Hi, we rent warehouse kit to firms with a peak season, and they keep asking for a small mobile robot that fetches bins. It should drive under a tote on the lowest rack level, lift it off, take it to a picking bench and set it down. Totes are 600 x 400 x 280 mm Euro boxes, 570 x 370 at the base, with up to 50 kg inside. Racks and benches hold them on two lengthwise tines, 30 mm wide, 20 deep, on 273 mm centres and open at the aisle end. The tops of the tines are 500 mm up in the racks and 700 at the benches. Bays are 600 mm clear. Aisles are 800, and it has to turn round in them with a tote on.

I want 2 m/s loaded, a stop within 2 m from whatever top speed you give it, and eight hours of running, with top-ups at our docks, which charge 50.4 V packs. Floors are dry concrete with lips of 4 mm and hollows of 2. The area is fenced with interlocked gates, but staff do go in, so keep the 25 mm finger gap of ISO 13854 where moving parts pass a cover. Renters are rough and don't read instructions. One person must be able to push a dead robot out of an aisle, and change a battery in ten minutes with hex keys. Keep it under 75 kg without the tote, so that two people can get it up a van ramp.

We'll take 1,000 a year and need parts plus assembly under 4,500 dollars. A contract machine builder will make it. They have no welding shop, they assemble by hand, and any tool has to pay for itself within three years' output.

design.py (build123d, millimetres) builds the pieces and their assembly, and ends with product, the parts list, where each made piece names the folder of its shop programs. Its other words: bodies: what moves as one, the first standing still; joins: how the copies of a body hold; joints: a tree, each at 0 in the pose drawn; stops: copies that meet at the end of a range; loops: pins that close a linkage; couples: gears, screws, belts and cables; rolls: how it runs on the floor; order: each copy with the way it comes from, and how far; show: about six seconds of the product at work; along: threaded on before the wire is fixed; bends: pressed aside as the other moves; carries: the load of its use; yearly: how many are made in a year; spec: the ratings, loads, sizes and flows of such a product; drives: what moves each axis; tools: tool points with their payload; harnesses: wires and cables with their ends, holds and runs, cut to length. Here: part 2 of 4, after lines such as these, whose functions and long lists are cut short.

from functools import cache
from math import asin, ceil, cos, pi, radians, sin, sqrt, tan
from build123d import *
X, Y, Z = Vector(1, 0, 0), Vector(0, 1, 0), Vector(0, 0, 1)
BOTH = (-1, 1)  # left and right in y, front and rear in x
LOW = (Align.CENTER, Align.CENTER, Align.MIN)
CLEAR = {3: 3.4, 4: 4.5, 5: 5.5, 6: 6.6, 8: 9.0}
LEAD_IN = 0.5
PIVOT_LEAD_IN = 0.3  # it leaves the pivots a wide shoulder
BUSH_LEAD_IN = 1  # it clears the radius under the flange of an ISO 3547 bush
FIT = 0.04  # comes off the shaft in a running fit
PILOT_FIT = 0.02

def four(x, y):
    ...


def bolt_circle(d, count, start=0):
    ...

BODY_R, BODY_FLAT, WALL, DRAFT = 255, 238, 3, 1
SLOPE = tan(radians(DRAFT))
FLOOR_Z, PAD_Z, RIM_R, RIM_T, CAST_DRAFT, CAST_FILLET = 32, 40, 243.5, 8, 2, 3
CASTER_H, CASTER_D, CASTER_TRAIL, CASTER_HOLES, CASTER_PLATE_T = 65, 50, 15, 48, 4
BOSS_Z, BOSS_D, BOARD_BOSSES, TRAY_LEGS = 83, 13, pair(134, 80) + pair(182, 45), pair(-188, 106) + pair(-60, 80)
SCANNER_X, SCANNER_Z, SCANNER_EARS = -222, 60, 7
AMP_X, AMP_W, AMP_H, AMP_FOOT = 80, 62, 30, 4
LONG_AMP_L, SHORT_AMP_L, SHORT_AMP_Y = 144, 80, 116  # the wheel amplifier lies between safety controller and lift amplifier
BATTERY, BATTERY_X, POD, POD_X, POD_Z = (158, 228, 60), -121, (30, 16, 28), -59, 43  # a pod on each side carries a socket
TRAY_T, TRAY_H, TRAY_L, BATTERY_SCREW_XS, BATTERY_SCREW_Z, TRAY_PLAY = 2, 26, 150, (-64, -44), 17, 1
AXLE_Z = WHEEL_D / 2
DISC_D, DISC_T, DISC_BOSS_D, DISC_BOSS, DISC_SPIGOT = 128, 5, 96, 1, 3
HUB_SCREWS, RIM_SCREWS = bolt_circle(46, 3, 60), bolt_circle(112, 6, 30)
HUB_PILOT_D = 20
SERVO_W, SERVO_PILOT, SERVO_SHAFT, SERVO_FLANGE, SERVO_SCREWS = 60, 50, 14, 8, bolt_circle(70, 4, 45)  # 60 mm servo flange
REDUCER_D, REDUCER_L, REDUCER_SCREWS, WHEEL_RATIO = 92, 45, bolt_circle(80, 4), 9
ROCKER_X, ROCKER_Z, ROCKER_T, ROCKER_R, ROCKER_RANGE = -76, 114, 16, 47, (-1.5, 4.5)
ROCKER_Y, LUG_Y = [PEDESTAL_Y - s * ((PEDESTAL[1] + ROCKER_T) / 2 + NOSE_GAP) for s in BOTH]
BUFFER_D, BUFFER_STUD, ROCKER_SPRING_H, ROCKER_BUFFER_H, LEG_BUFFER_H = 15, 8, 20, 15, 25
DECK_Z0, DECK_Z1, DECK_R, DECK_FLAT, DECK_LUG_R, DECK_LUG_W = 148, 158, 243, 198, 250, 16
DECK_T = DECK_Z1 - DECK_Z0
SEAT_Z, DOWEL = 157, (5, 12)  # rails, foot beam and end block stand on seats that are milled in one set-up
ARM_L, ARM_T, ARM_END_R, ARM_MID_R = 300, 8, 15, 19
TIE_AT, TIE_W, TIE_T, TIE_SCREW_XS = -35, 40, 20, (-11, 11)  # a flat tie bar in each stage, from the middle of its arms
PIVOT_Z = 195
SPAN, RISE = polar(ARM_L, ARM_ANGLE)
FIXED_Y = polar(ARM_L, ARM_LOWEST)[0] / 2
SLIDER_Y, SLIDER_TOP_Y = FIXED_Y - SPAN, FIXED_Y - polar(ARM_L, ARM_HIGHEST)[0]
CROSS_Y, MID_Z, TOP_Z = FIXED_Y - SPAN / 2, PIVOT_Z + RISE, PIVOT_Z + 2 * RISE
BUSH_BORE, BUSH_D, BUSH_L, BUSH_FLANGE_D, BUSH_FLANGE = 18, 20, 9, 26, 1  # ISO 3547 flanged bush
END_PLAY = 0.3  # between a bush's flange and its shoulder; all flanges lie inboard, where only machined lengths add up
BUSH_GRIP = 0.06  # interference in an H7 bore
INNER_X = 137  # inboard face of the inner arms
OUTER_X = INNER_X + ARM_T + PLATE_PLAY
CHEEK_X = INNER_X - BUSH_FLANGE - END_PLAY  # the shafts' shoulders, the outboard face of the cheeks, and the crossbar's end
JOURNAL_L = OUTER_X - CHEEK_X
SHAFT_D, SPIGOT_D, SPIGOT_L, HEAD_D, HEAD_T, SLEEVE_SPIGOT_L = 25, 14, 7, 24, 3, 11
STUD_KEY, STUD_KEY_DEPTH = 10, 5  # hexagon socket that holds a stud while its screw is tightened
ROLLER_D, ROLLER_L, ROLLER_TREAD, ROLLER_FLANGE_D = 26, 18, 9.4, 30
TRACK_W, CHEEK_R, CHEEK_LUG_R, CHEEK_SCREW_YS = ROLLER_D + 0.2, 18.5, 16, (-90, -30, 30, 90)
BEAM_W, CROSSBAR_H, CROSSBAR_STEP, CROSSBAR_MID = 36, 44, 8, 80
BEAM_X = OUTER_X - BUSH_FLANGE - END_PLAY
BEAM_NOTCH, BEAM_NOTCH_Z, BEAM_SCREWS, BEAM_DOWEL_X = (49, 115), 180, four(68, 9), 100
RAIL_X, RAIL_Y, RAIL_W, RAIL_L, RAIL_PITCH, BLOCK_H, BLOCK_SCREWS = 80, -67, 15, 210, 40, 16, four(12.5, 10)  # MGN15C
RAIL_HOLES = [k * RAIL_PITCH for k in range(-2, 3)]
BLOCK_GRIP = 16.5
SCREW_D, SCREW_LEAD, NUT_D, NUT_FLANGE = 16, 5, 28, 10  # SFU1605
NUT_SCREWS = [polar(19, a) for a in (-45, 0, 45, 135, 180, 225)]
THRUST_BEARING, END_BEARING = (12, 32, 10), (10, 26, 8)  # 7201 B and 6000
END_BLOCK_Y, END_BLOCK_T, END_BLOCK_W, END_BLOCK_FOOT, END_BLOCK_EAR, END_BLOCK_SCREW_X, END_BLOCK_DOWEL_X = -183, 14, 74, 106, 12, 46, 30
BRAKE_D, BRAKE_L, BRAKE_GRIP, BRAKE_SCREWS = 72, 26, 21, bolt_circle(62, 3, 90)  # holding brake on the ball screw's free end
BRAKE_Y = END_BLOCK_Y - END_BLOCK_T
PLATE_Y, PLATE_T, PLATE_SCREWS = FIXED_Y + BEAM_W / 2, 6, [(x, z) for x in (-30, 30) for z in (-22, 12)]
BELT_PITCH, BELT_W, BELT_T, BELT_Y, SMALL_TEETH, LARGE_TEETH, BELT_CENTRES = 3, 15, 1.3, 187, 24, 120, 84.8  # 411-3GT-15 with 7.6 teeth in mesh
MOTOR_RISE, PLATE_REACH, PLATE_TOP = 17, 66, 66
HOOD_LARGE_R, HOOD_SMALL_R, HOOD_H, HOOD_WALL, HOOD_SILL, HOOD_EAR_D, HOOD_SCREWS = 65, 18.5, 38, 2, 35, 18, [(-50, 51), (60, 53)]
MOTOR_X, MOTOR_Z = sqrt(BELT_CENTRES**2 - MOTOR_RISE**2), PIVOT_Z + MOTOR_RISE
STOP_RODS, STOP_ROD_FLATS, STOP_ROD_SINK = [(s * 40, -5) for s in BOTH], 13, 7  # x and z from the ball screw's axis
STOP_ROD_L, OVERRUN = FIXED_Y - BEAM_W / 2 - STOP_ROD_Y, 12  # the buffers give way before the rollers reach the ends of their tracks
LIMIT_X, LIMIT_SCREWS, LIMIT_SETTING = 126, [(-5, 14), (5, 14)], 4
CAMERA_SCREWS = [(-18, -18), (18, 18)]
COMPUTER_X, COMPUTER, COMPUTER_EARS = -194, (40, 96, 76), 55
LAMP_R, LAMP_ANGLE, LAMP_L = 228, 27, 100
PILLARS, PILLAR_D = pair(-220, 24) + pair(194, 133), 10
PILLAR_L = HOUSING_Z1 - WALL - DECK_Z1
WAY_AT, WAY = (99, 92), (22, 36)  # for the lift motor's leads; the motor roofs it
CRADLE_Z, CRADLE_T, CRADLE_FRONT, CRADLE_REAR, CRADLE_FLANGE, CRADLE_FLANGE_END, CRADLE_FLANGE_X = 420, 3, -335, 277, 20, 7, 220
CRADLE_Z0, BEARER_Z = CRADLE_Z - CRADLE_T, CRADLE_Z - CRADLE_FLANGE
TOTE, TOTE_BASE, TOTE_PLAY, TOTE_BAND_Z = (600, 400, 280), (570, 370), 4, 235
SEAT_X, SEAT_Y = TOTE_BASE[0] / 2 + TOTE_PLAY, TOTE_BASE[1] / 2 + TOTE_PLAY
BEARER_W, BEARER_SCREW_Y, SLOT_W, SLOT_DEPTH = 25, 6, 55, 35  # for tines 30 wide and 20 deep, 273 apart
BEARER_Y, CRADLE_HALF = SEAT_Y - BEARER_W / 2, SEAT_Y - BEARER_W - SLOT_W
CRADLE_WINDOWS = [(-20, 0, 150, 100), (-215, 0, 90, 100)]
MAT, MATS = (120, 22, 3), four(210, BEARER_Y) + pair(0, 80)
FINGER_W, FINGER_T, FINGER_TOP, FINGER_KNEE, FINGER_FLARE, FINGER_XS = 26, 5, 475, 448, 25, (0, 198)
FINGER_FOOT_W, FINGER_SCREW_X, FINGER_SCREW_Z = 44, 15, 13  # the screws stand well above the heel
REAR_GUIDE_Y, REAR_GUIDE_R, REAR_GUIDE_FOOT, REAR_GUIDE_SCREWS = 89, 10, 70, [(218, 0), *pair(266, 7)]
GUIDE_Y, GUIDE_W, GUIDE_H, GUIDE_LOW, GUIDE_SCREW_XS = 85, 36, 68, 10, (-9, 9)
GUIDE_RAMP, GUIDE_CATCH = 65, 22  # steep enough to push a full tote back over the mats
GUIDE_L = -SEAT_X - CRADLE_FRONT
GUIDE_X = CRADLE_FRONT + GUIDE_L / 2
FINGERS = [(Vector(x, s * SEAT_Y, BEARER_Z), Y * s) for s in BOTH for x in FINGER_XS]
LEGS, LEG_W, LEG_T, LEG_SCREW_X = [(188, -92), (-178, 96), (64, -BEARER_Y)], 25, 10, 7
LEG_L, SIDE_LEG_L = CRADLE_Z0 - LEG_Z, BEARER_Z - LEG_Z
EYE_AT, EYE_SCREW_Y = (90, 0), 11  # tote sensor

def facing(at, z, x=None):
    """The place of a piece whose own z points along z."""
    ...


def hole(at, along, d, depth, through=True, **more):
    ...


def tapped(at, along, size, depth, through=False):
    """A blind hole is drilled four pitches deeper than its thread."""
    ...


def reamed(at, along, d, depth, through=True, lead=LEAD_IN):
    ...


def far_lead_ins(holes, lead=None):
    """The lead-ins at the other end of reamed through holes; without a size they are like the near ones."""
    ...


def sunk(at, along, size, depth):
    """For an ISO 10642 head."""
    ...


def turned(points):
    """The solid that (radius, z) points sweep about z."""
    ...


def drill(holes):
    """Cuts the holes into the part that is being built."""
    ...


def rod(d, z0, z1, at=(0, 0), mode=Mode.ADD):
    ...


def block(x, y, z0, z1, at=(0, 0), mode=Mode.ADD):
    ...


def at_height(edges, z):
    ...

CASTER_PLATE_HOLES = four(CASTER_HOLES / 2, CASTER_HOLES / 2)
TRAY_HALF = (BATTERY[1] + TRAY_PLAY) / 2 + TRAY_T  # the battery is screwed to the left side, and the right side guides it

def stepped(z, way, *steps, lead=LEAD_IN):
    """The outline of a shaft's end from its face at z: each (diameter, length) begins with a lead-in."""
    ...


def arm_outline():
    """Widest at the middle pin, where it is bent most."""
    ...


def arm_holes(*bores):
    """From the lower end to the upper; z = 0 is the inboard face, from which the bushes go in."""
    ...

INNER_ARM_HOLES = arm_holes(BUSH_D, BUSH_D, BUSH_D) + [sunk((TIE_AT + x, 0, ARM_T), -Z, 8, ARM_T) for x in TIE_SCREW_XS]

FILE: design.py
FOOT_ARM_HOLES = arm_holes(BUSH_D, SPIGOT_D, SPIGOT_D)
ROLLER_ARM_HOLES = arm_holes(SPIGOT_D, SPIGOT_D, SPIGOT_D)


def make_inner_arm(holes=INNER_ARM_HOLES):
    with BuildPart() as arm:
        extrude(arm_outline(), ARM_T)
        drill(holes)
    return arm.part


def make_foot_arm():
    return make_inner_arm(FOOT_ARM_HOLES)


def make_roller_arm():
    return make_inner_arm(ROLLER_ARM_HOLES)


SHAFT_HALF = OUTER_X + SPIGOT_L
SHAFT_THREAD = 14
ROLLER_JOURNAL_L = ROLLER_L + 2 * (BUSH_FLANGE + END_PLAY)
SHAFT_END = stepped(SHAFT_HALF, -1, (SPIGOT_D - PILOT_FIT, SPIGOT_L), (BUSH_BORE - FIT, JOURNAL_L), (SHAFT_D, 1), lead=PIVOT_LEAD_IN)[:-1]


def make_cross_shaft():
    with BuildPart() as shaft:
        add(turned([(0, SHAFT_HALF), *SHAFT_END, *[(r, -z) for r, z in SHAFT_END[::-1]], (0, -SHAFT_HALF)]))
        drill([tapped(Z * s * SHAFT_HALF, Z * -s, 8, SHAFT_THREAD) for s in BOTH])
    return shaft.part


def pin_outline(spigot, journal=JOURNAL_L):
    """z = 0 is the shoulder that is drawn tight; the spigot lies above it."""
    return stepped(spigot, -1, (SPIGOT_D - PILOT_FIT, spigot), (BUSH_BORE - FIT, journal), (HEAD_D, HEAD_T), lead=PIVOT_LEAD_IN)


def sleeve_seat(at, along, wall=None):
    """The reamed seat of a foot sleeve, and the thread behind it."""
    return [tapped(at, along, 6, wall or 30, bool(wall)), reamed(at, along, SPIGOT_D, SLEEVE_SPIGOT_L + 1.5, False, PIVOT_LEAD_IN)]


STUD_OUTLINE, ROLLER_STUD_OUTLINE = pin_outline(SPIGOT_L), pin_outline(SPIGOT_L, ROLLER_JOURNAL_L)
FOOT_SLEEVE_OUTLINE = pin_outline(SLEEVE_SPIGOT_L)
ROLLER_OUTLINE = stepped(ROLLER_L, -1, (ROLLER_D, ROLLER_TREAD), (ROLLER_FLANGE_D, ROLLER_L - ROLLER_TREAD))


def bored(outline, d):
    return turned([(d / 2, outline[0][1]), *outline, (d / 2, outline[-1][1])])


def make_pivot_stud(outline=STUD_OUTLINE):
    with BuildPart() as stud:
        add(bored(outline, 8))  # tapped M8
        with BuildSketch(Plane.XY.offset(outline[-1][1])):
            RegularPolygon(STUD_KEY / 2, 6, major_radius=False)
        extrude(amount=STUD_KEY_DEPTH, mode=Mode.SUBTRACT)
    return stud.part


def make_roller_stud():
    return make_pivot_stud(ROLLER_STUD_OUTLINE)


def make_foot_sleeve():
    return bored(FOOT_SLEEVE_OUTLINE, CLEAR[6])


def make_roller():
    with BuildPart() as roller:
        add(bored(ROLLER_OUTLINE, BUSH_D))
        chamfer(roller.edges().filter_by(GeomType.CIRCLE).group_by(SortBy.RADIUS)[0], BUSH_LEAD_IN)
    return roller.part


TIE_HOLES = [tapped((x, 0, s * INNER_X), Z * -s, 8, 15) for s in BOTH for x in TIE_SCREW_XS]
PILLAR_HOLES = [tapped((0, 0, 0), Z, 5, 12), tapped((0, 0, PILLAR_L), -Z, 5, 12)]


def make_tie_bar():
    """It works in torsion, and keeps the front and the rear scissor at one height when the load lies off centre or the robot brakes."""
    with BuildPart() as bar:
        block(TIE_W, TIE_T, -INNER_X, INNER_X)
        drill(TIE_HOLES)
    return bar.part


def make_housing_pillar():
    with BuildPart() as pillar:
        rod(PILLAR_D, 0, PILLAR_L)
        drill(PILLAR_HOLES)
    return pillar.part


# Crossbar, foot beam and end block have their origin on the ball screw's axis.
BAR_TOP, BAR_FOOT = CROSSBAR_H / 2, SEAT_Z - PIVOT_Z
CROSSBAR_BORE = reamed((0, -BEAM_W / 2, 0), Y, NUT_D, BEAM_W)
CROSSBAR_NUT_HOLES = [tapped((x, -BEAM_W / 2, z), Y, 5, 12) for x, z in NUT_SCREWS]
CROSSBAR_BLOCK_HOLES = [
    hole((s * RAIL_X + x, y, BAR_TOP - CROSSBAR_STEP), -Z, CLEAR[3], CROSSBAR_H - CROSSBAR_STEP, counterbore=(6.5, CROSSBAR_H - CROSSBAR_STEP - BLOCK_GRIP)) for s in BOTH for x, y in BLOCK_SCREWS
]
CROSSBAR_END_HOLES = [h for s in BOTH for h in sleeve_seat(X * s * CHEEK_X, X * -s)]


def make_crossbar():
    with BuildPart() as bar:
        block(2 * CHEEK_X, BEAM_W, -BAR_TOP, BAR_TOP - CROSSBAR_STEP)
        block(CROSSBAR_MID, BEAM_W, -BAR_TOP, BAR_TOP)
        drill([CROSSBAR_BORE] + CROSSBAR_NUT_HOLES + CROSSBAR_BLOCK_HOLES + CROSSBAR_END_HOLES)
    return bar.part


BEAM_GRIP = 17
BEAM_SEAT = reamed((0, BEAM_W / 2, 0), -Y, THRUST_BEARING[1], 2 * THRUST_BEARING[2])
BEAM_FACE_HOLES = [hole((0, BEAM_W / 2, 0), -Y, 24, BEAM_W)] + [tapped((x, BEAM_W / 2, z), -Y, 6, 13) for x, z in PLATE_SCREWS]
BEAM_FACE_HOLES += [hole((x, BEAM_W / 2, z), -Y, CLEAR[6], BEAM_W, counterbore=(11, STOP_ROD_SINK)) for x, z in STOP_RODS]
BEAM_FOOT_HOLES = [hole((*p, BEAM_NOTCH_Z - PIVOT_Z), -Z, CLEAR[6], BEAM_NOTCH_Z - SEAT_Z, counterbore=(11, BEAM_NOTCH_Z - SEAT_Z - BEAM_GRIP)) for p in BEAM_SCREWS]
BEAM_DOWEL_HOLES = [reamed((s * BEAM_DOWEL_X, 0, BAR_FOOT), Z, DOWEL[0] + FIT, 9, False) for s in BOTH]
BEAM_END_HOLES = [h for s in BOTH for h in sleeve_seat(X * s * BEAM_X, X * -s, BEAM_X - BEAM_NOTCH[1])]


def make_foot_beam():
    """It takes the ball screw's pull and hands it straight to the fixed feet of the scissors."""
    with BuildPart() as beam:
        block(2 * BEAM_X, BEAM_W, BAR_FOOT, BAR_TOP)
        for s in BOTH:
            block(BEAM_NOTCH[1] - BEAM_NOTCH[0], BEAM_W, BEAM_NOTCH_Z - PIVOT_Z, BAR_TOP, (s * sum(BEAM_NOTCH) / 2, 0), Mode.SUBTRACT)
        drill([BEAM_SEAT] + BEAM_FACE_HOLES + BEAM_FOOT_HOLES + BEAM_DOWEL_HOLES + BEAM_END_HOLES)
    return beam.part


END_BLOCK_SEAT = reamed((0, 0, 0), -Y, END_BEARING[1], END_BEARING[2] + 1)  # the outer ring floats
END_BLOCK_BORE = hole((0, 0, 0), -Y, 20, END_BLOCK_T)
END_BLOCK_HOLES = [hole((s * END_BLOCK_SCREW_X, -END_BLOCK_T / 2, BAR_FOOT), Z, CLEAR[5], END_BLOCK_EAR) for s in BOTH]
END_BLOCK_HOLES += [reamed((s * END_BLOCK_DOWEL_X, -END_BLOCK_T / 2, BAR_FOOT), Z, DOWEL[0] + FIT, 9, False) for s in BOTH]
END_BLOCK_THREADS = [tapped((x, 0, z), -Y, 4, END_BLOCK_T, True) for x, z in BRAKE_SCREWS]


def end_block_outline():
    with BuildSketch() as outline:
        Circle(END_BLOCK_W / 2)
        with Locations((0, BAR_FOOT)):
            Rectangle(END_BLOCK_W, -BAR_FOOT, align=(Align.CENTER, Align.MIN))
            Rectangle(END_BLOCK_FOOT, END_BLOCK_EAR, align=(Align.CENTER, Align.MIN))
        fillet([v for v in outline.vertices() if abs(v.Y - BAR_FOOT - END_BLOCK_EAR) < 0.01 and abs(v.X) < END_BLOCK_W / 2 + 1], 4.5)
    return outline.sketch


def make_end_block():
    with BuildPart() as end_block:
        extrude(Plane.XZ * end_block_outline(), END_BLOCK_T)
        drill([END_BLOCK_SEAT, END_BLOCK_BORE] + END_BLOCK_HOLES + END_BLOCK_THREADS)
    return end_block.part


MOTOR_PLATE_HOLES = [tapped((MOTOR_X + x, MOTOR_RISE + y, PLATE_T), -Z, 5, PLATE_T, True) for x, y in SERVO_SCREWS]
MOTOR_PLATE_HOLES += [tapped((*p, PLATE_T), -Z, 4, PLATE_T, True) for p in HOOD_SCREWS]


def motor_plate_outline():
    """It keeps the thrust bearings in, closes the belt hood, and slides on its slots to tension the belt."""
    edge = SERVO_W / 2 + 3
    with BuildSketch() as outline:
        Polygon((-PLATE_REACH, -34), (50, -34), (MOTOR_X + edge, MOTOR_RISE - edge), (MOTOR_X + edge, PLATE_TOP), (-PLATE_REACH, PLATE_TOP), align=None)
        fillet(outline.vertices(), 5)
        Circle(13, mode=Mode.SUBTRACT)
        with Locations((MOTOR_X, MOTOR_RISE)):
            Circle(SERVO_PILOT / 2 + 0.15, mode=Mode.SUBTRACT)
        with Locations(PLATE_SCREWS):
            SlotCenterToCenter(4, CLEAR[6], mode=Mode.SUBTRACT)
    return outline.sketch


def make_motor_plate():
    with BuildPart() as plate:
        extrude(motor_plate_outline(), PLATE_T)
        drill(MOTOR_PLATE_HOLES)
    return plate.part


STOP_ROD_HOLES = [tapped((0, 0, 0), Z, 6, 13), tapped((0, 0, STOP_ROD_L), -Z, 6, 13)]


def make_stop_rod():
    """It hands an overrun of the crossbar straight back to the foot beam."""
    with BuildPart() as stop:
        with BuildSketch():
            RegularPolygon(STOP_ROD_FLATS / 2, 6, major_radius=False)
        extrude(amount=STOP_ROD_L)
        drill(STOP_ROD_HOLES)
    return stop.part


@cache
def hood_form(inset):
    """It stands on the motor plate round both pulleys; its y points down, to the deck."""
    large, small = HOOD_LARGE_R - inset, HOOD_SMALL_R - inset
    lean = asin((large - small) / BELT_CENTRES)
    (ax, ay), (bx, by) = [(x + r * sin(lean), r * cos(lean)) for x, r in ((0, large), (BELT_CENTRES, small))]
    with BuildPart() as form:
        with BuildSketch(Plane((0, 0, 0), x_dir=(MOTOR_X, -MOTOR_RISE, 0), z_dir=Z)):
            with BuildLine():
                ThreePointArc((ax, ay), (-large, 0), (ax, -ay))
                Line((ax, -ay), (bx, -by))
                ThreePointArc((bx, -by), (BELT_CENTRES + small, 0), (bx, by))
                Line((bx, by), (ax, ay))
            make_face()
        extrude(amount=HOOD_H - inset, taper=DRAFT)
        fillet(at_height(form.edges(), HOOD_H - inset), 6 - inset)
        split(bisect_by=Plane((0, HOOD_SILL, 0), z_dir=(0, -1, -SLOPE)))
    return form.part


def make_belt_hood():
    with BuildPart() as hood:
        add(hood_form(0))
        for x, z in HOOD_SCREWS:
            rod(HOOD_EAR_D, 0, HOOD_WALL, (x, -z))
        add(hood_form(HOOD_WALL), mode=Mode.SUBTRACT)
        drill([hole((x, -z, 0), Z, CLEAR[4], HOOD_WALL) for x, z in HOOD_SCREWS])
    return hood.part


# ---------------------------------------------------------------- cradle

CHEEK_TOP, BEARER_SEAT, SLOT_FLOOR = CRADLE_Z0 - TOP_Z, BEARER_Z - TOP_Z, CRADLE_Z - SLOT_DEPTH - TOP_Z
CRADLE_BEND = 2 * CRADLE_T  # outside radius
TRACK = (-FIXED_Y - 1, SLIDER_TOP_Y + OVERRUN)
CHEEK_PIN_HOLE = reamed((FIXED_Y, 0, ARM_T), -Z, SPIGOT_D, ARM_T, lead=PIVOT_LEAD_IN)
CHEEK_THREADS = [tapped((y, CHEEK_TOP, ARM_T / 2), -Y, 4, 8.5) for y in CHEEK_SCREW_YS]
CHEEK_THREADS += [tapped((s * BEARER_Y + k * BEARER_SCREW_Y, BEARER_SEAT, ARM_T / 2), -Y, 4, 11.5) for s in BOTH for k in BOTH]


def cheek_outline(stock=0):
    """Below, the track for a roller and the lug of the hinge; above, a tooth for the channel and one for each bearer."""
    first, last, lug = -FIXED_Y - CHEEK_R, TRACK[1] + CHEEK_R, CHEEK_LUG_R
    middle, side = CRADLE_HALF - CRADLE_BEND, SEAT_Y - BEARER_W
    comb = [(middle, CHEEK_TOP), (middle, SLOT_FLOOR), (side, SLOT_FLOOR), (side, BEARER_SEAT), (SEAT_Y, BEARER_SEAT), (SEAT_Y, SLOT_FLOOR)]
    below = [(first, -CHEEK_R), (last, -CHEEK_R), (last + 20, 5), (FIXED_Y - lug, 5), (FIXED_Y - lug, -lug), (FIXED_Y + lug, -lug)]
    with BuildSketch() as outline:
        Polygon(*[(-y, z) for y, z in comb], *below, *comb[::-1], align=None)
        fillet([v for v in outline.vertices() if v.Y < 0], 15)
        fillet([v for v in outline.vertices() if min(abs(v.Y - 5), abs(v.Y - SLOT_FLOOR)) < 0.01], 5)
        with Locations((sum(TRACK) / 2, 0)):
            SlotCenterToCenter(TRACK[1] - TRACK[0], TRACK_W - 2 * stock, mode=Mode.SUBTRACT)
    return outline.sketch


def make_cheek():
    with BuildPart() as cheek:
        extrude(cheek_outline(), ARM_T)
        drill([CHEEK_PIN_HOLE] + far_lead_ins([CHEEK_PIN_HOLE]) + CHEEK_THREADS)
    return cheek.part


CHEEK_MID_X = CHEEK_X - ARM_T / 2
CHEEK_SCREWS = [(s * CHEEK_MID_X, y) for s in BOTH for y in CHEEK_SCREW_YS]
LEG_SCREWS = [(x + s * LEG_SCREW_X, y) for x, y in LEGS for s in BOTH]
GUIDE_SCREWS = [(GUIDE_X + x, s * GUIDE_Y) for s in BOTH for x in GUIDE_SCREW_XS]
REAR_SCREWS = [(x, s * REAR_GUIDE_Y + y) for s in BOTH for x, y in REAR_GUIDE_SCREWS]
EYE_SCREWS = [(EYE_AT[0], EYE_AT[1] + s * EYE_SCREW_Y) for s in BOTH]
CRADLE_HOLES = [hole((*p, CRADLE_Z), -Z, CLEAR[4], CRADLE_T) for p in LEG_SCREWS[:4] + REAR_SCREWS]


def cradle_top():
    """The level part of the channel, up to its bends."""
    with BuildSketch() as top:
        with Locations((CRADLE_FRONT, 0)):
            Rectangle(CRADLE_REAR - CRADLE_FRONT, 2 * (CRADLE_HALF - CRADLE_BEND), align=(Align.MIN, Align.CENTER))
        for u, v, w, length in CRADLE_WINDOWS:
            with Locations((u, v)):
                RectangleRounded(w, length, 15, mode=Mode.SUBTRACT)
        for places, d in ((CHEEK_SCREWS, CLEAR[4]), (GUIDE_SCREWS, 6.4), (EYE_SCREWS, CLEAR[3]), ([EYE_AT], 10)):
            with Locations(places):
                Circle(d / 2, mode=Mode.SUBTRACT)
    return top.sketch


def make_cradle():
    with BuildPart() as cradle:
        extrude(Pos(0, 0, CRADLE_Z0) * cradle_top(), CRADLE_T)
        for s in BOTH:
            with BuildSketch(Plane((CRADLE_FRONT, s * (CRADLE_HALF - CRADLE_BEND), CRADLE_Z - CRADLE_BEND), x_dir=Y * s, z_dir=X * s)):
                Circle(CRADLE_BEND)
                Circle(CRADLE_BEND - CRADLE_T, mode=Mode.SUBTRACT)
                Rectangle(CRADLE_BEND, CRADLE_BEND, align=Align.MIN, mode=Mode.INTERSECT)
                with Locations((CRADLE_BEND, 0)):
                    Rectangle(CRADLE_T, CRADLE_FLANGE - CRADLE_BEND, align=Align.MAX)
            extrude(amount=CRADLE_REAR - CRADLE_FRONT, dir=X)
        with BuildSketch(Plane.XZ):  # the flanges run out toward the nose
            Polygon((CRADLE_FRONT, BEARER_Z), (-CRADLE_FLANGE_X, BEARER_Z), (CRADLE_FRONT, CRADLE_Z - CRADLE_FLANGE_END), align=None)
        extrude(amount=CRADLE_HALF, both=True, mode=Mode.SUBTRACT)
        drill(CRADLE_HOLES)
    return cradle.part


BEARER_CHEEK_SCREWS = four(CHEEK_MID_X, BEARER_SCREW_Y)
BEARER_SCREWS = [(x, s * BEARER_Y + y) for s in BOTH for x, y in BEARER_CHEEK_SCREWS] + LEG_SCREWS[4:]
BEARER_FINGER_XS = [x + s * FINGER_SCREW_X for x in FINGER_XS for s in BOTH]
BEARER_HOLES = [sunk((*p, CRADLE_FLANGE), -Z, 4, CRADLE_FLANGE) for p in BEARER_CHEEK_SCREWS + [(x, 0) for x, _ in LEG_SCREWS[4:]]]
BEARER_HOLES += [hole((x, -BEARER_W / 2, FINGER_SCREW_Z), Y, CLEAR[5], BEARER_W) for x in BEARER_FINGER_XS]


def make_bearer():
    """A solid bar under the tote's wall, which takes the twist of its guides to the cheeks; one piece serves both sides."""
    with BuildPart() as bearer:
        with BuildSketch(Plane.YZ):
            RectangleRounded(BEARER_W, CRADLE_FLANGE, 1, align=(Align.CENTER, Align.MIN))
        extrude(amount=CRADLE_REAR, both=True)
        with BuildSketch(Plane.XZ):  # it runs out toward both ends
            for s in BOTH:
                Polygon(*[(s * CRADLE_FLANGE_X, 0), (s * CRADLE_REAR, 0), (s * CRADLE_REAR, CRADLE_FLANGE - CRADLE_FLANGE_END)][::s], align=None)
        extrude(amount=BEARER_W, both=True, mode=Mode.SUBTRACT)
        drill(BEARER_HOLES)
    return bearer.part


FINGER_TIP = round((FINGER_TOP - FINGER_KNEE) / cos(radians(FINGER_FLARE)) - FINGER_T)


def flared_finger(straight):
    """It lies on z = 0, runs along y, and flares toward +z."""
    knee = Axis((0, straight, 2 * FINGER_T), X)
    with BuildPart() as finger:
        block(FINGER_W, straight, 0, FINGER_T, (0, straight / 2))
        revolve(finger.faces().sort_by(Axis.Y)[-1], knee, FINGER_FLARE)
        with BuildSketch(Plane(Pos(knee.position) * Rot(FINGER_FLARE, 0, 0) * Pos(0, 0, -2 * FINGER_T))) as tip:
            Rectangle(FINGER_W, FINGER_TIP, align=(Align.CENTER, Align.MIN))
            fillet(tip.vertices().group_by(Axis.Y)[-1], 9)
        extrude(amount=FINGER_T)
    return finger.part


FINGER_HOLES = [tapped((s * FINGER_SCREW_X, FINGER_SCREW_Z, 0), Z, 5, FINGER_T, True) for s in BOTH]
FINGER_SCREWS = [facing(at - out * BEARER_W + Z * FINGER_SCREW_Z + X * s * FINGER_SCREW_X, -out) for at, out in FINGERS for s in BOTH]
FINGER_STRAIGHT = FINGER_KNEE - BEARER_Z


def finger_foot():
    """The screws lie beside the finger, and leave its section whole."""
    with BuildSketch() as foot:
        Rectangle(FINGER_FOOT_W, CRADLE_FLANGE, align=(Align.CENTER, Align.MIN))
        fillet(foot.vertices(), 2)
        Rectangle(FINGER_W, FINGER_STRAIGHT, align=(Align.CENTER, Align.MIN))
        fillet([v for v in foot.vertices() if abs(v.Y - CRADLE_FLANGE) < 0.01 and abs(v.X) < FINGER_W / 2 + 1], 6)
    return foot.sketch


def make_side_guide():
    with BuildPart() as guide:
        add(flared_finger(FINGER_STRAIGHT))
        extrude(finger_foot(), FINGER_T)
        drill(FINGER_HOLES)
    return guide.part


REAR_GUIDE_Z = CRADLE_Z0 + REAR_GUIDE_R
REAR_GUIDE_STRAIGHT = FINGER_KNEE - REAR_GUIDE_Z
REAR_GUIDE_HOLES = [tapped((y, -REAR_GUIDE_R, x - SEAT_X), -Y, 4, FINGER_T, True) for x, y in REAR_GUIDE_SCREWS]


def make_rear_guide():
    """Its long foot lies under the channel, beside a flange."""
    with BuildPart() as guide:
        add(flared_finger(REAR_GUIDE_STRAIGHT))
        revolve(guide.faces().sort_by(Axis.Y)[0], Axis((0, 0, -REAR_GUIDE_R), X), 90)
        extrude(guide.faces().sort_by(Axis.Z)[0], REAR_GUIDE_FOOT, dir=-Z)
        fillet(guide.edges().filter_by(Axis.Y).group_by(Axis.Z)[0], 4)
        drill(REAR_GUIDE_HOLES)
    return guide.part


GUIDE_WALL, GUIDE_DRAFT = 3.8, 0.6


def make_front_guide():
    with BuildPart() as guide:
        with BuildSketch():
            RectangleRounded(GUIDE_L, GUIDE_W, 5)
        extrude(amount=GUIDE_H, taper=GUIDE_DRAFT)
        with BuildSketch(Plane.XY.offset(GUIDE_WALL)):
            RectangleRounded(GUIDE_L - 2 * GUIDE_WALL, GUIDE_W - 2 * GUIDE_WALL, 2)
        extrude(amount=GUIDE_H, taper=-GUIDE_DRAFT, mode=Mode.SUBTRACT)
        fillet(at_height(guide.edges(), GUIDE_WALL), 1.5)
        with BuildSketch(Plane.XZ):  # lead-in for the tote
            knee = (GUIDE_L / 2 - GUIDE_CATCH, GUIDE_LOW + GUIDE_CATCH * tan(radians(GUIDE_RAMP)))
            Polygon((GUIDE_L / 2, GUIDE_LOW), (GUIDE_L / 2, GUIDE_H), (6 - GUIDE_L / 2, GUIDE_H), knee, align=None)
        extrude(amount=GUIDE_W, both=True, mode=Mode.SUBTRACT)
        drill([hole((x, 0, 0), Z, CLEAR[5], GUIDE_WALL) for x in GUIDE_SCREW_XS])
    return guide.part


def leg_holes(length):
    return [tapped((s * LEG_SCREW_X, 0, length), -Z, 4, 11.5) for s in BOTH]

def make_rest_leg(length=LEG_L):
    with BuildPart() as leg:
        with BuildSketch():
            RectangleRounded(LEG_W, LEG_T, 1)
        extrude(amount=length)
        drill(leg_holes(length))
    return leg.part


def make_side_leg():
    return make_rest_leg(SIDE_LEG_L)


def make_mat():
    with BuildPart() as mat:
        with BuildSketch():
            RectangleRounded(*MAT[:2], 6)
        extrude(amount=MAT[2])
    return mat.part


# ---------------------------------------------------------------- bought parts


def make_tote():
    """Euro container 600 x 400 x 280."""
    length, width, height = TOTE
    with BuildPart() as ribs:
        for z, grow in ((4, -1), (45, 16), (TOTE_BAND_Z, 29), (height - 1, 29)):
            with BuildSketch(Plane.XY.offset(z)):
                Rectangle(TOTE_BASE[0] + grow, TOTE_BASE[1] + grow)
        loft(ruled=True)
        with BuildSketch():
            with Locations([(s * x, 0) for s in BOTH for x in (182, 240, 268)]):
                Rectangle(3, width)
            with Locations([(0, s * y) for s in BOTH for y in (112, 140, 168)]):
                Rectangle(length, 3)
        extrude(amount=height, mode=Mode.INTERSECT)
    with BuildPart() as tote:
        with BuildSketch():
            RectangleRounded(*TOTE_BASE, 12)
        extrude(amount=height, taper=-DRAFT)
        fillet(at_height(tote.edges(), 0), 3)
        add(ribs.part)
        for z, thick in ((TOTE_BAND_Z, 3), (height - 6, 6)):
            with BuildSketch(Plane.XY.offset(z)):
                RectangleRounded(length, width, 16)
            extrude(amount=thick)
        with BuildSketch(Plane.XY.offset(10)):  # stacking bead
            RectangleRounded(TOTE_BASE[0] + 3, TOTE_BASE[1] + 3, 13)
        extrude(amount=4)
        with BuildSketch(Plane.XY.offset(4)):
            RectangleRounded(TOTE_BASE[0] - 5, TOTE_BASE[1] - 5, 10)
        extrude(amount=height, taper=-DRAFT, mode=Mode.SUBTRACT)
    return tote.part


def servo_section():
    with BuildSketch() as section:
        Rectangle(SERVO_W, SERVO_W)
        with Locations(four(SERVO_W / 2, SERVO_W / 2)):
            RectangleRounded(22, 22, 5.5, mode=Mode.SUBTRACT)
    return section.sketch


POWER_LEAD_Z, SIGNAL_LEAD_Z, LEAD_OUT, LEAD_HALF = -68, -119, SERVO_W / 2 + 5, 9


def make_servo_stator():
    """The flange face is z = 0, and the shaft points to +z."""
    with BuildPart() as stator:
        with BuildSketch():
            RectangleRounded(SERVO_W, SERVO_W, 4)
            with Locations(SERVO_SCREWS):
                Circle(CLEAR[5] / 2, mode=Mode.SUBTRACT)
        extrude(amount=-SERVO_FLANGE)
        extrude(servo_section(), -78)
        rod(SERVO_PILOT - PILOT_FIT, 0, 3)
        chamfer(stator.edges().sort_by(Axis.Z)[-1], LEAD_IN)
        block(2 * LEAD_HALF, 10, POWER_LEAD_Z - 8, POWER_LEAD_Z + 8, (0, LEAD_OUT))
        rod(SERVO_SHAFT + FIT, -78, 3, mode=Mode.SUBTRACT)
        rod(31, -67, -13, mode=Mode.SUBTRACT)
    return stator.part


def make_servo_brake():
    with BuildPart() as brake:
        extrude(Pos(0, 0, -108) * servo_section(), 30)
        rod(SERVO_SHAFT + 2, -108, -78, mode=Mode.SUBTRACT)
        rod(42, -86, -78, mode=Mode.SUBTRACT)
    return brake.part


def make_servo_encoder():
    with BuildPart() as encoder:
        extrude(Pos(0, 0, -130) * servo_section(), 22)
        block(2 * LEAD_HALF, 10, SIGNAL_LEAD_Z - 7, SIGNAL_LEAD_Z + 7, (0, LEAD_OUT))
        rod(36, -122, -108, mode=Mode.SUBTRACT)
    return encoder.part


SHAFT_FLAT = SERVO_SHAFT / 2 - 1


def make_servo_rotor():
    with BuildPart() as rotor:
        rod(SERVO_SHAFT, -118, 30)
        chamfer(rotor.edges().sort_by(Axis.Z)[-1], LEAD_IN)
        rod(30, -66.9, -13.1)  # magnets
        rod(40, -85, -81)  # brake disc
        rod(32, -118, -116)  # code disc
        block(SERVO_SHAFT, 2, 5, 30, (0, SHAFT_FLAT + 1), Mode.SUBTRACT)
    return rotor.part


def make_reducer_case():
    """The mounting face is z = 0, and the wheel lies toward +z."""
    with BuildPart() as case:
        pilot = (SERVO_PILOT - PILOT_FIT) / 2
        add(turned([(12.02, -3), (pilot - LEAD_IN, -3), (pilot, -2.5), (pilot, 0), (REDUCER_D / 2, 0), (REDUCER_D / 2, 40), (REDUCER_D / 2 - 2, 42), (37.5, 42), (37.5, 25), (32, 25), (32, 13), (12.02, 13)]))
        drill([hole((*p, 0), Z, 6, 14) for p in REDUCER_SCREWS])
    return case.part


def make_reducer_sun():
    with BuildPart() as sun:
        add(turned([(0, -9), (14, -9), (14, -3.1), (12, -3.1), (12, 13.1), (14, 13.1), (14, 16), (4, 16), (4, 24), (0, 24)]))
        with BuildSketch(Plane.XY.offset(-9)):
            Circle(SERVO_SHAFT / 2)
            with Locations((0, SHAFT_FLAT + 1)):
                Rectangle(SERVO_SHAFT, 2, mode=Mode.SUBTRACT)
        extrude(amount=23.5, mode=Mode.SUBTRACT)
    return sun.part


def make_reducer_carrier():
    with BuildPart() as carrier:
        rod(60 - FIT, 25, REDUCER_L)
        rod(62, 24.4, 24.95)
        rod(56, 24.4, 25)
        rod(64, 42.1, REDUCER_L)
        for p in bolt_circle(36, 3):  # planets
            rod(27.6, 16.5, 24, p)
            rod(8, 24, 25, p)
        drill([hole((*p, REDUCER_L), -Z, 8, 14) for p in HUB_SCREWS] + [reamed((0, 0, REDUCER_L), -Z, HUB_PILOT_D, 4)])
    return carrier.part


def make_hub_seal():
    """The lip is drawn free, and so reaches into the carrier."""
    return turned([(29.2, 1.2), (30.5, 3), (37.5, 3), (37.5, 0), (30.5, 0)])


def make_ring(bore, d, width):
    with BuildPart() as ring:
        rod(d, 0, width)
        rod(bore, 0, width, mode=Mode.SUBTRACT)
        chamfer(ring.edges().filter_by(GeomType.CIRCLE), 0.3)
    return ring.part


def make_caster_plate():
    with BuildPart() as plate:
        with BuildSketch(Plane.XY.offset(CASTER_H)):
            RectangleRounded(CASTER_HOLES + 14, CASTER_HOLES + 14, 7)
            with Locations(CASTER_PLATE_HOLES):
                Circle(CLEAR[6] / 2, mode=Mode.SUBTRACT)
        extrude(amount=-CASTER_PLATE_T)
        add(turned([(0, 61), (24, 61), (24, 58.05), (7, 58.05), (7, 54.95), (10, 54.95), (10, 53.5), (0, 53.5)]))
    return plate.part


def make_caster_fork():
    with BuildPart() as fork:
        rod(50, 52, 58)
        with BuildSketch(Plane.XZ) as web:
            Polygon((-20, 52), (CASTER_TRAIL - 9, 15), (CASTER_TRAIL + 10, 15), (24, 52), align=None)
            fillet(web.vertices().group_by(Axis.Y)[0], 8)
            with Locations((CASTER_TRAIL, CASTER_D / 2)):
                Circle(4.03, mode=Mode.SUBTRACT)
        extrude(amount=4, both=True)
        rod(14.06, 55, 58, mode=Mode.SUBTRACT)
        rod(21, 52, 55, mode=Mode.SUBTRACT)
    return fork.part


def make_caster_wheel():
    """Twin wheels on one axle, along z."""
    with BuildPart() as wheels:
        rod(CASTER_D, 5, 17.5)
        rod(CASTER_D, -17.5, -5)
        fillet(wheels.edges().filter_by(GeomType.CIRCLE), 3)
        add(turned([(0, -18.5), (7, -18.5), (7, -4.1), (4, -4.1), (4, 4.1), (7, 4.1), (7, 18.5), (0, 18.5)]))
    return wheels.part


def make_bush(bore, d, length, flange_d):
    """It is wrapped from strip, and so has a radius under its flange; the underside of the flange is z = 0."""
    low, r = BUSH_FLANGE - length, (d + BUSH_GRIP) / 2
    with BuildPart() as bush:
        with BuildSketch(Plane.XZ) as section:
            Polygon((bore / 2 + 0.3, low), (d / 2 - 0.3, low), (r, low + 0.6), (r, 0), (flange_d / 2, 0), (flange_d / 2, BUSH_FLANGE), (bore / 2, BUSH_FLANGE), (bore / 2, low + 0.3), align=None)
            fillet(section.vertices().sort_by_distance((r, 0, 0))[0], BUSH_LEAD_IN)
            fillet(section.vertices().sort_by_distance((bore / 2, BUSH_FLANGE, 0))[0], BUSH_LEAD_IN + BUSH_FLANGE)
        revolve(axis=Axis.Z)
    return bush.part


def make_buffer(height, d=BUFFER_D, stud_d=5):
    with BuildPart() as buffer:
        rod(d, 0, height)
        fillet(buffer.edges().sort_by(Axis.Z)[-1], 1)
        rod(stud_d, -BUFFER_STUD, 0)
    return buffer.part


def make_dowel():
    with BuildPart() as dowel:
        rod(DOWEL[0] + 0.012, 0, DOWEL[1])  # m6
        chamfer(dowel.edges().filter_by(GeomType.CIRCLE), LEAD_IN)
    return dowel.part


def rail_section(play=0):
    with BuildSketch() as section:
        Rectangle(RAIL_W + 2 * play, 10 + play, align=(Align.CENTER, Align.MIN))
        with Locations([(s * RAIL_W / 2, 7) for s in BOTH]):
            Rectangle(2.4 - 2 * play, 2.4 - 2 * play, mode=Mode.SUBTRACT)
    return Plane.XZ * section.sketch


def make_rail():
    with BuildPart() as rail:
        extrude(rail_section(), RAIL_L / 2, both=True)
        drill([hole((0, y, 10), -Z, 3.5, 10, counterbore=(6, 4.5)) for y in RAIL_HOLES])
    return rail.part


def make_rail_block():
    with BuildPart() as carriage:
        block(32, 27, 4, BLOCK_H)
        block(31, 42, 4, BLOCK_H - 0.5)  # end caps and wipers
        extrude(rail_section(0.03), 25, both=True, mode=Mode.SUBTRACT)
        drill([hole((*p, BLOCK_H), -Z, 3, 5) for p in BLOCK_SCREWS])
    return carriage.part


THRUST_Y = PLATE_Y - 2 * THRUST_BEARING[2]
PULLEY_Y, PULLEY_HUB = BELT_Y - BELT_W / 2 - 1, 9
PULLEY_W = BELT_W + 2
JOURNAL_GRIP = 0.01  # m5, under the end bearing
LOCK_NUT_H = 6
KEY_L, KEY_YS = 20, (PULLEY_Y + 14, BRAKE_Y - BRAKE_L / 2)


def make_ball_screw():  # drawn without its ball track
    """Along z, which is the product's y."""
    end = PULLEY_Y + PULLEY_W + PULLEY_HUB
    with BuildPart() as screw:
        driven = stepped(end, -1, (10, end - PULLEY_Y), (THRUST_BEARING[0], PULLEY_Y - THRUST_Y), (SCREW_D, 1))
        free = stepped(BRAKE_Y - BRAKE_L + 1, 1, (END_BEARING[0] + JOURNAL_GRIP, END_BLOCK_T + BRAKE_L - 1), (SCREW_D - 1, 2), (SCREW_D, 1))
        add(turned([(0, end), *driven[:-1], *[p for k, p in enumerate(free[:-1]) if k != 6][::-1], (0, free[0][1])]))
        with Locations([(0, -5, y) for y in KEY_YS]):
            Box(3, 3.6, KEY_L, mode=Mode.SUBTRACT)
    return screw.part


def make_brake_magnet():
    """The mounting face is z = 0; springs clamp the disc until the coil is fed."""
    with BuildPart() as magnet:
        rod(BRAKE_D, 0, BRAKE_L)
        chamfer(magnet.edges().sort_by(Axis.Z)[-1], LEAD_IN)
        rod(22, 0, BRAKE_L, mode=Mode.SUBTRACT)
        rod(54, 3, 8, mode=Mode.SUBTRACT)
        drill([hole((*p, BRAKE_L), -Z, CLEAR[4], BRAKE_L, counterbore=(8, BRAKE_L - BRAKE_GRIP)) for p in BRAKE_SCREWS])
    return magnet.part


def make_brake_disc():
    with BuildPart() as disc:
        rod(52, 3.05, 7.95)
        rod(20, 2, BRAKE_L - 2)
        drill([reamed((0, 0, 2), Z, END_BEARING[0] + FIT, BRAKE_L)])
        block(3, 6.4, 0, BRAKE_L, (0, 3.2), Mode.SUBTRACT)
    return disc.part


def make_ball_nut():
    with BuildPart() as nut:
        with BuildSketch():
            Circle(24)
            Rectangle(48, 40, mode=Mode.INTERSECT)
            with Locations(NUT_SCREWS):
                Circle(CLEAR[5] / 2, mode=Mode.SUBTRACT)
        extrude(amount=-NUT_FLANGE)
        rod(NUT_D - PILOT_FIT, 0, 40)
        chamfer(nut.edges().sort_by(Axis.Z)[-1], LEAD_IN)
        rod(SCREW_D + 0.1, -NUT_FLANGE, 40, mode=Mode.SUBTRACT)
    return nut.part


def pulley_radius(teeth):
    return teeth * BELT_PITCH / (2 * pi) - 0.38  # 3GT


def pulley_section(teeth):
    with BuildSketch() as section:
        Circle(pulley_radius(teeth))
        with PolarLocations(pulley_radius(teeth) - 0.3, teeth):
            Circle(0.85, mode=Mode.SUBTRACT)
    return section.sketch


def make_screw_pulley():
    with BuildPart() as pulley:
        extrude(pulley_section(LARGE_TEETH), PULLEY_W)
        rod(100, 6, PULLEY_W, mode=Mode.SUBTRACT)
        rod(26, 0, PULLEY_W + PULLEY_HUB)
        drill([reamed((0, 0, 0), Z, 10, PULLEY_W + PULLEY_HUB), hole((0, -13, PULLEY_W + 4), Y, 4, 9)] + [hole((*p, 0), Z, 24, 6) for p in bolt_circle(68, 6)])
        block(3, 6.4, 0, PULLEY_W + PULLEY_HUB, (0, -3.2), Mode.SUBTRACT)
    return pulley.part


def make_motor_pulley():
    with BuildPart() as pulley:
        extrude(pulley_section(SMALL_TEETH), PULLEY_W)
        rod(29, -1, 0)
        rod(29, PULLEY_W, PULLEY_W + 1)
        rod(25, -8, -1)
        drill([reamed((0, 0, -8), Z, SERVO_SHAFT, PULLEY_W + 9)])
        block(10, 2, -8, PULLEY_W + 1, (0, SHAFT_FLAT + 1))  # the bore's flat carries the torque
        drill([hole((0, 12.5, -4.5), -Y, 4, 7)])
    return pulley.part


def make_belt():  # drawn without its teeth
    """The large pulley's axis is z, and the small one's lies toward +x."""
    large, small = pulley_radius(LARGE_TEETH), pulley_radius(SMALL_TEETH)
    lean = asin((large - small) / BELT_CENTRES)
    with BuildPart() as belt:
        with BuildSketch():
            for grow, mode in ((BELT_T, Mode.ADD), (0, Mode.SUBTRACT)):
                (ax, ay), (bx, by) = [(x + (r + grow) * sin(lean), (r + grow) * cos(lean)) for x, r in ((0, large), (BELT_CENTRES, small))]
                with BuildLine():
                    ThreePointArc((ax, ay), (-large - grow, 0), (ax, -ay))
                    Line((ax, -ay), (bx, -by))
                    ThreePointArc((bx, -by), (BELT_CENTRES + small + grow, 0), (bx, by))
                    Line((bx, by), (ax, ay))
                make_face(mode=mode)
        extrude(amount=BELT_W / 2, both=True)
    return belt.part


def make_key():
    with BuildPart() as key:
        Box(3, KEY_L, 3)
    return key.part


PLUGS = {"XT90": (18.4, 7.2, 10), "XT60": (13.5, 6.2, 8), "MR30": (11.7, 5.5, 6), "Micro-Fit 2x3": (9.9, 6.9, 6), "Micro-Fit 2x4": (12.9, 6.9, 6), "Micro-Fit 2x7": (21.9, 6.9, 6)}
PLUGS |= {f"JST XH {pins}": (2.3 + 2.5 * pins, 5.7, 5) for pins in (2, 3, 4, 7, 9)}
# Sockets of the bought units: plug, the foot of the shroud in the unit, the way out and the row of pins
WHEEL_AMP_SOCKETS = {
    "left motor": ("MR30", (-8, -50, AMP_H), Z, Y), "left encoder": ("Micro-Fit 2x3", (-8, -22, AMP_H), Z, Y),
    "right encoder": ("Micro-Fit 2x3", (-8, 22, AMP_H), Z, Y), "right motor": ("MR30", (-8, 50, AMP_H), Z, Y),
    "supply": ("XT60", (2, -2, AMP_H), Z, Y), "control": ("JST XH 9", (12, 26.5, AMP_H), Z, Y),
}
LIFT_AMP_SOCKETS = {  # the motor's two lie at the open flank
    "motor": ("MR30", (-6, 22, AMP_H), Z, X), "encoder": ("Micro-Fit 2x4", (18, 22, AMP_H), Z, X),
    "supply": ("XT60", (-10, -19, AMP_H), Z, Y), "control": ("JST XH 7", (10, -10, AMP_H), Z, Y),
}
SAFETY_SOCKETS = {"board": ("Micro-Fit 2x7", (10, -22, AMP_H), Z, X)}
BATTERY_SOCKETS = {name: (plug, (POD_X + POD[0] / 2, s * (BATTERY[1] + POD[1]) / 2, POD_Z), X, Z) for name, plug, s in (("power", "XT90", -1), ("data", "JST XH 4", 1))}
COMPUTER_SOCKETS = {
    "left lamp": ("JST XH 2", (-10, -COMPUTER[1] / 2, 40), -Y, Z), "right lamp": ("JST XH 2", (-10, COMPUTER[1] / 2, 40), Y, Z),
    "bus": ("JST XH 4", (COMPUTER[0] / 2, 36, 9), X, Y),
}


def shrouds(sockets):
    for plug, at, out, row in sockets.values():
        w, h, depth = PLUGS[plug]
        with Locations(facing(at, out, row)):
            Box(w + 2.4, h + 2.4, depth + 0.5, align=LOW)
            Box(w + 0.4, h + 0.4, depth + 0.5, align=LOW, mode=Mode.SUBTRACT)


def make_amplifier(length, sockets):
    with BuildPart() as amplifier:
        block(AMP_W, length - 20, 0, AMP_H)
        fillet(amplifier.edges().filter_by(Axis.Y).group_by(Axis.Z)[-1], 3)
        block(AMP_W, length, 0, AMP_FOOT)
        drill([hole((0, s * (length / 2 - 5), 0), Z, CLEAR[4], AMP_FOOT) for s in BOTH])
        shrouds(sockets)
    return amplifier.part


BATTERY_THREADS = [hole((x, s * BATTERY[1] / 2, BATTERY_SCREW_Z - TRAY_T), Y * -s, 5, 10) for s in BOTH for x in BATTERY_SCREW_XS]


def make_battery():
    with BuildPart() as battery:
        block(*BATTERY[:2], 0, BATTERY[2])
        fillet(battery.edges(), 4)
        block(POD[0], BATTERY[1] + 2 * POD[1], POD_Z - POD[2] / 2, POD_Z + POD[2] / 2, (POD_X, 0))
        for _, y in TRAY_LEGS:  # channels that pass over the tray's screws
            block(BATTERY[0], 18, 0, 5, (0, y), Mode.SUBTRACT)
        with BuildSketch(Plane((-BATTERY[0] / 2, 0, 26))):  # handle
            RectangleRounded(36, 110, 10)
            RectangleRounded(24, 96, 5, mode=Mode.SUBTRACT)
        extrude(amount=10)
        drill(BATTERY_THREADS)
        shrouds(BATTERY_SOCKETS)
    return battery.part


ANTENNAS = [(0, s * 32) for s in BOTH]


def make_computer():
    with BuildPart() as computer:
        block(*COMPUTER[:2], 0, COMPUTER[2])
        fillet(computer.edges().filter_by(Axis.Z), 3)
        for k in range(-5, 4):  # cooling fins
            block(8, 4, 6, COMPUTER[2], (COMPUTER[0] / 2, 8 * k), Mode.SUBTRACT)
        block(24, 2 * COMPUTER_EARS + 12, 0, 3)
        drill([hole((0, s * COMPUTER_EARS, 0), Z, CLEAR[4], 3) for s in BOTH])
        for p in ANTENNAS:  # SMA sockets
            rod(6.35, COMPUTER[2], COMPUTER[2] + 6, p)
        shrouds(COMPUTER_SOCKETS)
    return computer.part


def make_antenna():
    return turned([(3.175, 0), (5, 0), (5, 12), (4, 46), (2.5, 48), (0, 48), (0, 7), (3.175, 7)])


CAMERA_THREADS = [hole((*p, 0), -Z, 4, 10) for p in CAMERA_SCREWS]


def make_camera():
    """It hangs from z = 0 and looks down through its ring light."""
    with BuildPart() as camera:
        block(48, 48, -34, 0)
        fillet(camera.edges().filter_by(Axis.Z), 4)
        add(turned([(0, -34), (23, -34), (27, -44), (27, -49), (16, -49), (12, -42), (8, -42), (8, -48), (0, -48)]))
        drill(CAMERA_THREADS)
    return camera.part


def make_scanner():
    """Its origin lies between its two screws, and it looks toward -x."""
    with BuildPart() as scanner:
        with BuildSketch(Plane((-6, 0, 12), x_dir=Y, z_dir=-X)):
            RectangleRounded(68, 22, 9)
        extrude(amount=19)
        with Locations([facing((-25, s * 16, 12), -X) for s in BOTH]):
            Cylinder(9, 3, align=LOW)
        block(16, 2 * SCANNER_EARS + 12, 0, 4, (-2, 0))
        drill([hole((0, s * SCANNER_EARS, 0), Z, CLEAR[4], 4) for s in BOTH])
    return scanner.part


def make_limit_sensor():
    with BuildPart() as sensor:
        block(18, 18, 0, 13)
        block(18, 30, 0, 9, (0, 6))
        with BuildSketch():
            with Locations(LIMIT_SCREWS):
                SlotCenterToCenter(LIMIT_SETTING, 3.2, rotation=90)
        extrude(amount=9, mode=Mode.SUBTRACT)
    return sensor.part


EYE_THREADS = [hole((0, s * EYE_SCREW_Y, 0), -Z, 3, 7) for s in BOTH]


def make_tote_sensor():
    with BuildPart() as sensor:
        block(13, 32, -18, 0)
        shrouds({"lead": ("JST XH 3", (0, 16, -11), Y, X)})
        rod(8, 0, 1.5)
        drill(EYE_THREADS)
    return sensor.part


def make_lamp():
    with BuildPart() as lamp:
        block(8, LAMP_L, 0, 10)
        block(12, LAMP_L - 20, 0, 2, (-6, 0))
        drill([hole((-8, s * 35, 0), Z, CLEAR[3], 2) for s in BOTH])
    return lamp.part


SWITCH_DEPTH = 20


def make_stop_switch():
    return turned([(0, -SWITCH_DEPTH), (7.4, -SWITCH_DEPTH), (7.4, -10), (8, -10), (8, 0), (20, 0), (20, 1), (11, 1.5), (11, 8), (0, 8)])


def make_stop_knob():
    with BuildPart() as knob:
        add(turned([(0, 8), (9, 8), (9, 11), (19, 12), (19, 19), (0, 21)]))
        fillet(at_height(knob.edges(), 19), 4)
    return knob.part


def make_push_button():
    return turned([(0, -SWITCH_DEPTH), (7.4, -SWITCH_DEPTH), (7.4, -10), (8, -10), (8, 0), (9.5, 0), (8.5, 2), (6, 2), (6, 3), (0, 3)])


def make_nut(d, flats, height):
    with BuildPart() as nut:
        with BuildSketch():
            RegularPolygon(flats / 2, 6, major_radius=False)
        extrude(amount=height)
        edge = flats * 0.06
        add(turned([(d / 2, 0), (flats / 2 - 0.1, 0), (0.6 * flats, edge), (0.6 * flats, height - edge), (flats / 2 - 0.1, height), (d / 2, height)]), mode=Mode.INTERSECT)
    return nut.part


WASHER = (6.4, 18, 1.6)  # ISO 7093 M6


def make_washer():
    bore, d, thick = WASHER
    with BuildPart() as washer:
        rod(d, 0, thick)
        rod(bore, 0, thick, mode=Mode.SUBTRACT)
    return washer.part


def make_edge_trim():
    w, length = WAY
    with BuildPart() as trim:
        for grow, z0, z1, mode in ((0, 0, DECK_T, Mode.ADD), (2.5, -1, 0, Mode.ADD), (2.5, DECK_T, DECK_T + 1, Mode.ADD), (-1, -1, DECK_T + 1, Mode.SUBTRACT)):
            with BuildSketch(Plane.XY.offset(z0)):
                RectangleRounded(w + 2 * grow, length + 2 * grow, 8 + grow)
            extrude(amount=z1 - z0, mode=mode)
    return trim.part


MOUNT_H = 5


def make_tie_mount():
    """The bundle lies along x on its bridge."""
    with BuildPart() as mount:
        block(19, 19, 0, 1.5)
        fillet(mount.edges().filter_by(Axis.Z), 2)
        block(10, 7, 0, MOUNT_H)
        block(5, 7, 1.5, MOUNT_H - 1.5, mode=Mode.SUBTRACT)
    return mount.part


def make_clinch_nut():
    return turned([(2.5, -0.9), (3.2, -0.9), (3.2, 0), (4.35, 0), (4.35, 2), (2.5, 2)])


@cache
def make_screw(name):
    """A socket screw by its standard and size; the face that bears is z = 0."""
    standard, size = name.split()[:2]
    d, length = map(int, size[1:].split("x"))
    r = d / 2
    if standard == "ISO4762":
        rim, key = {3: (2.75, 2.5), 4: (3.5, 3), 5: (4.25, 4), 6: (5, 5)}[d]
        head = [(r, 0), (rim, 0), (rim, 0.9 * d), (0.9 * rim, d)]
    elif standard == "ISO7380":
        head, key = [(r, 0), (0.95 * d, 0), (0.95 * d, 0.08 * d), (0.86 * d, 0.22 * d), (0.4 * d, 0.55 * d)], 0.6 * d
    elif standard == "ISO10642":
        head, key = [(r, -0.62 * d), (1.12 * d, 0)], 0.63 * d
    elif standard == "ISO4026":
        head, key = [(r, 0)], r
    else:  # flanged button head
        head, key = [(r, 0), (8.9, 0), (8.9, 1.4), (6.8, 1.5), (5.6, 3.2), (3.4, 4.4)], 5
    top = head[-1][1]
    with BuildPart() as screw:
        add(turned([(0, -length), (r - 0.1 * d, -length), (r, 0.1 * d - length), *head, (0, top)]))
        with BuildSketch(Plane.XY.offset(top)):
            RegularPolygon(key / 2, 6, major_radius=False)
        extrude(amount=-0.42 * d, mode=Mode.SUBTRACT)
    return screw.part


# ---------------------------------------------------------------- places

SCREWS = {
    "Rear caster screw": "ISO4762 M6x12", "Front caster screw": "ISO4762 M6x12", "Caster arm screw": "ISO4762 M6x25", "Deck screw": "ISO10642 M8x20", "Tray screw": "ISO7380 M4x10",
    "Battery screw": "ISO7380 M5x10", "Scanner screw": "ISO4762 M4x12", "Amplifier screw": "ISO4762 M4x12", "Board screw": "ISO4762 M3x8",
    "Panel screw": "ISO7380 M4x10", "Stay screw": "ISO7380 M4x16", "Pin screw": "ISO4026 M6x10", "Servo screw": "ISO4762 M5x20", "Reducer screw": "ISO4762 M6x25",
    "Hub screw": "ISO10642 M8x20", "Rim screw": "ISO10642 M5x16", "Camera screw": "ISO7380 M4x16", "Pillar screw": "ISO10642 M5x20", "Brake screw": "ISO4762 M4x30",
    "Rail screw": "ISO4762 M3x12", "Block screw": "ISO4762 M3x20", "Beam screw": "ISO4762 M6x25", "End block screw": "ISO4762 M5x20",
    "Nut screw": "ISO4762 M5x20", "Plate screw": "ISO4762 M6x16", "Lift servo screw": "ISO4762 M5x14", "Set screw": "ISO4026 M4x6",
    "Stop rod screw": "ISO4762 M6x40", "Hood screw": "ISO7380 M4x8", "Sensor screw": "ISO4762 M3x16", "Computer screw": "ISO4762 M4x10", "Lamp screw": "ISO4762 M3x8",
    "Sleeve screw": "ISO4762 M6x40", "Tie screw": "ISO10642 M8x20", "Skirt screw": "ISO7380 M4x12", "Housing screw": "ISO7380 M5x12",
    "Cheek screw": "ISO7380 M4x10", "Leg screw": "ISO7380 M4x10", "Front guide screw": "ISO7380 M5x10", "Side guide screw": "ISO7380 M5x30",
    "Rear guide screw": "ISO7380 M4x8", "Bearer screw": "ISO10642 M4x30", "Tote sensor screw": "ISO7380 M3x8",
}
PIVOT_SCREW = "ISO7380-2 M8x12 flanged button head screw"


def screws(name, places):
    return [place * make_screw(SCREWS[name]) for place in places]


def upright(points, z):
    return [Pos(*p, z) for p in points]


def hanging(points, z):
    return [facing((*p, z), -Z) for p in points]


SERVOS = [facing((0, s * (ROCKER_Y - ROCKER_T / 2), AXLE_Z), Y * s, X * -s) for s in BOTH] + [facing((MOTOR_X, PLATE_Y, MOTOR_Z), Y, Z)]
REDUCERS = [place * Pos(0, 0, ROCKER_T) for place in SERVOS[:2]]
DISCS = [place * Pos(0, 0, REDUCER_L + DISC_SPIGOT) for place in REDUCERS]
SCREW_AXIS = facing((0, 0, PIVOT_Z), Y)
BRAKE_PLACE = facing((0, BRAKE_Y, PIVOT_Z), -Y)
HOOD_PLACE = SCREW_AXIS * Pos(0, 0, PLATE_Y + PLATE_T)
BATTERY_PLACE, COMPUTER_PLACE = Pos(BATTERY_X, -TRAY_PLAY / 2, BOSS_Z + TRAY_T), Pos(COMPUTER_X, 0, DECK_Z1)
SAFETY_PLACE, WHEEL_AMP_PLACE, LIFT_AMP_PLACE = [Pos(AMP_X, k * SHORT_AMP_Y, PAD_Z) for k in (-1, 0, 1)]

# The eight pivots of a scissor, as y and z
FIXED_FOOT, SLIDING_FOOT, LOWER_CROSS = (FIXED_Y, PIVOT_Z), (SLIDER_Y, PIVOT_Z), (CROSS_Y, MID_Z - RISE / 2)
SLIDING_KNEE, FIXED_KNEE, UPPER_CROSS = (SLIDER_Y, MID_Z), (FIXED_Y, MID_Z), (CROSS_Y, MID_Z + RISE / 2)
FIXED_HEAD, ROLLING_HEAD = (FIXED_Y, TOP_Z), (SLIDER_Y, TOP_Z)
INNER_WAY, OUTER_WAY = Vector(0, SPAN, RISE) / ARM_L, Vector(0, -SPAN, RISE) / ARM_L
TIES = [Vector(0, *pivot) + INNER_WAY * TIE_AT for pivot in (LOWER_CROSS, UPPER_CROSS)]
TIE_SCREWS = [tuple(middle + INNER_WAY * x)[1:] for middle in TIES for x in TIE_SCREW_XS]


def on_pivots(pivots, x, way=1, along=Y):
    """A place on the front and on the rear scissor at each pivot; its z points outboard, or inboard with way -1."""
    return [facing((end * x, *pivot), X * end * way, along) for pivot in pivots for end in BOTH]


INNER_FACE, OUTER_FACE = INNER_X + ARM_T, OUTER_X + ARM_T
SLEEVES = on_pivots([FIXED_FOOT], BEAM_X, -1) + on_pivots([SLIDING_FOOT], CHEEK_X, -1)
PIVOT_SCREWS = on_pivots([LOWER_CROSS, SLIDING_KNEE, UPPER_CROSS, FIXED_KNEE, ROLLING_HEAD], OUTER_FACE) + on_pivots([FIXED_HEAD], CHEEK_X - ARM_T, -1)
FLIP = Rot(180, 0, 0)
CONTACT_NUT_H, LUG_T, CONTACT_GRIP = 3.2, 1, WALL + WASHER[2]
UNDER_DECK = {"camera": (70, 14, X), "camera rear": (135, 22, X)}
ON_DECK = {
    "tote": (70, 117, X), "tote rear": (150, 96, (1, -2, 0)), "bus front": (-112, 46, X), "bus middle": (0, 54, X), "bus rear": (135, 54, X),
    "brake": (105, -156, Y), "limit": (LIMIT_X, -108, Y), "lift rear": (151, -32, Y),
}
TIE_MOUNTS = {
    **{name: facing((x, y, z), up, along) for mounts, z, up in ((UNDER_DECK, DECK_Z0, -Z), (ON_DECK, DECK_Z1, Z)) for name, (x, y, along) in mounts.items()},
    "beam": Pos(-16, FIXED_Y, PIVOT_Z + BAR_TOP), "tray": facing((-170, TRAY_HALF, BOSS_Z + 15), Y),
}
MOUNT = {name: f"Tie mount-{k}" for k, name in enumerate(TIE_MOUNTS, 1)}
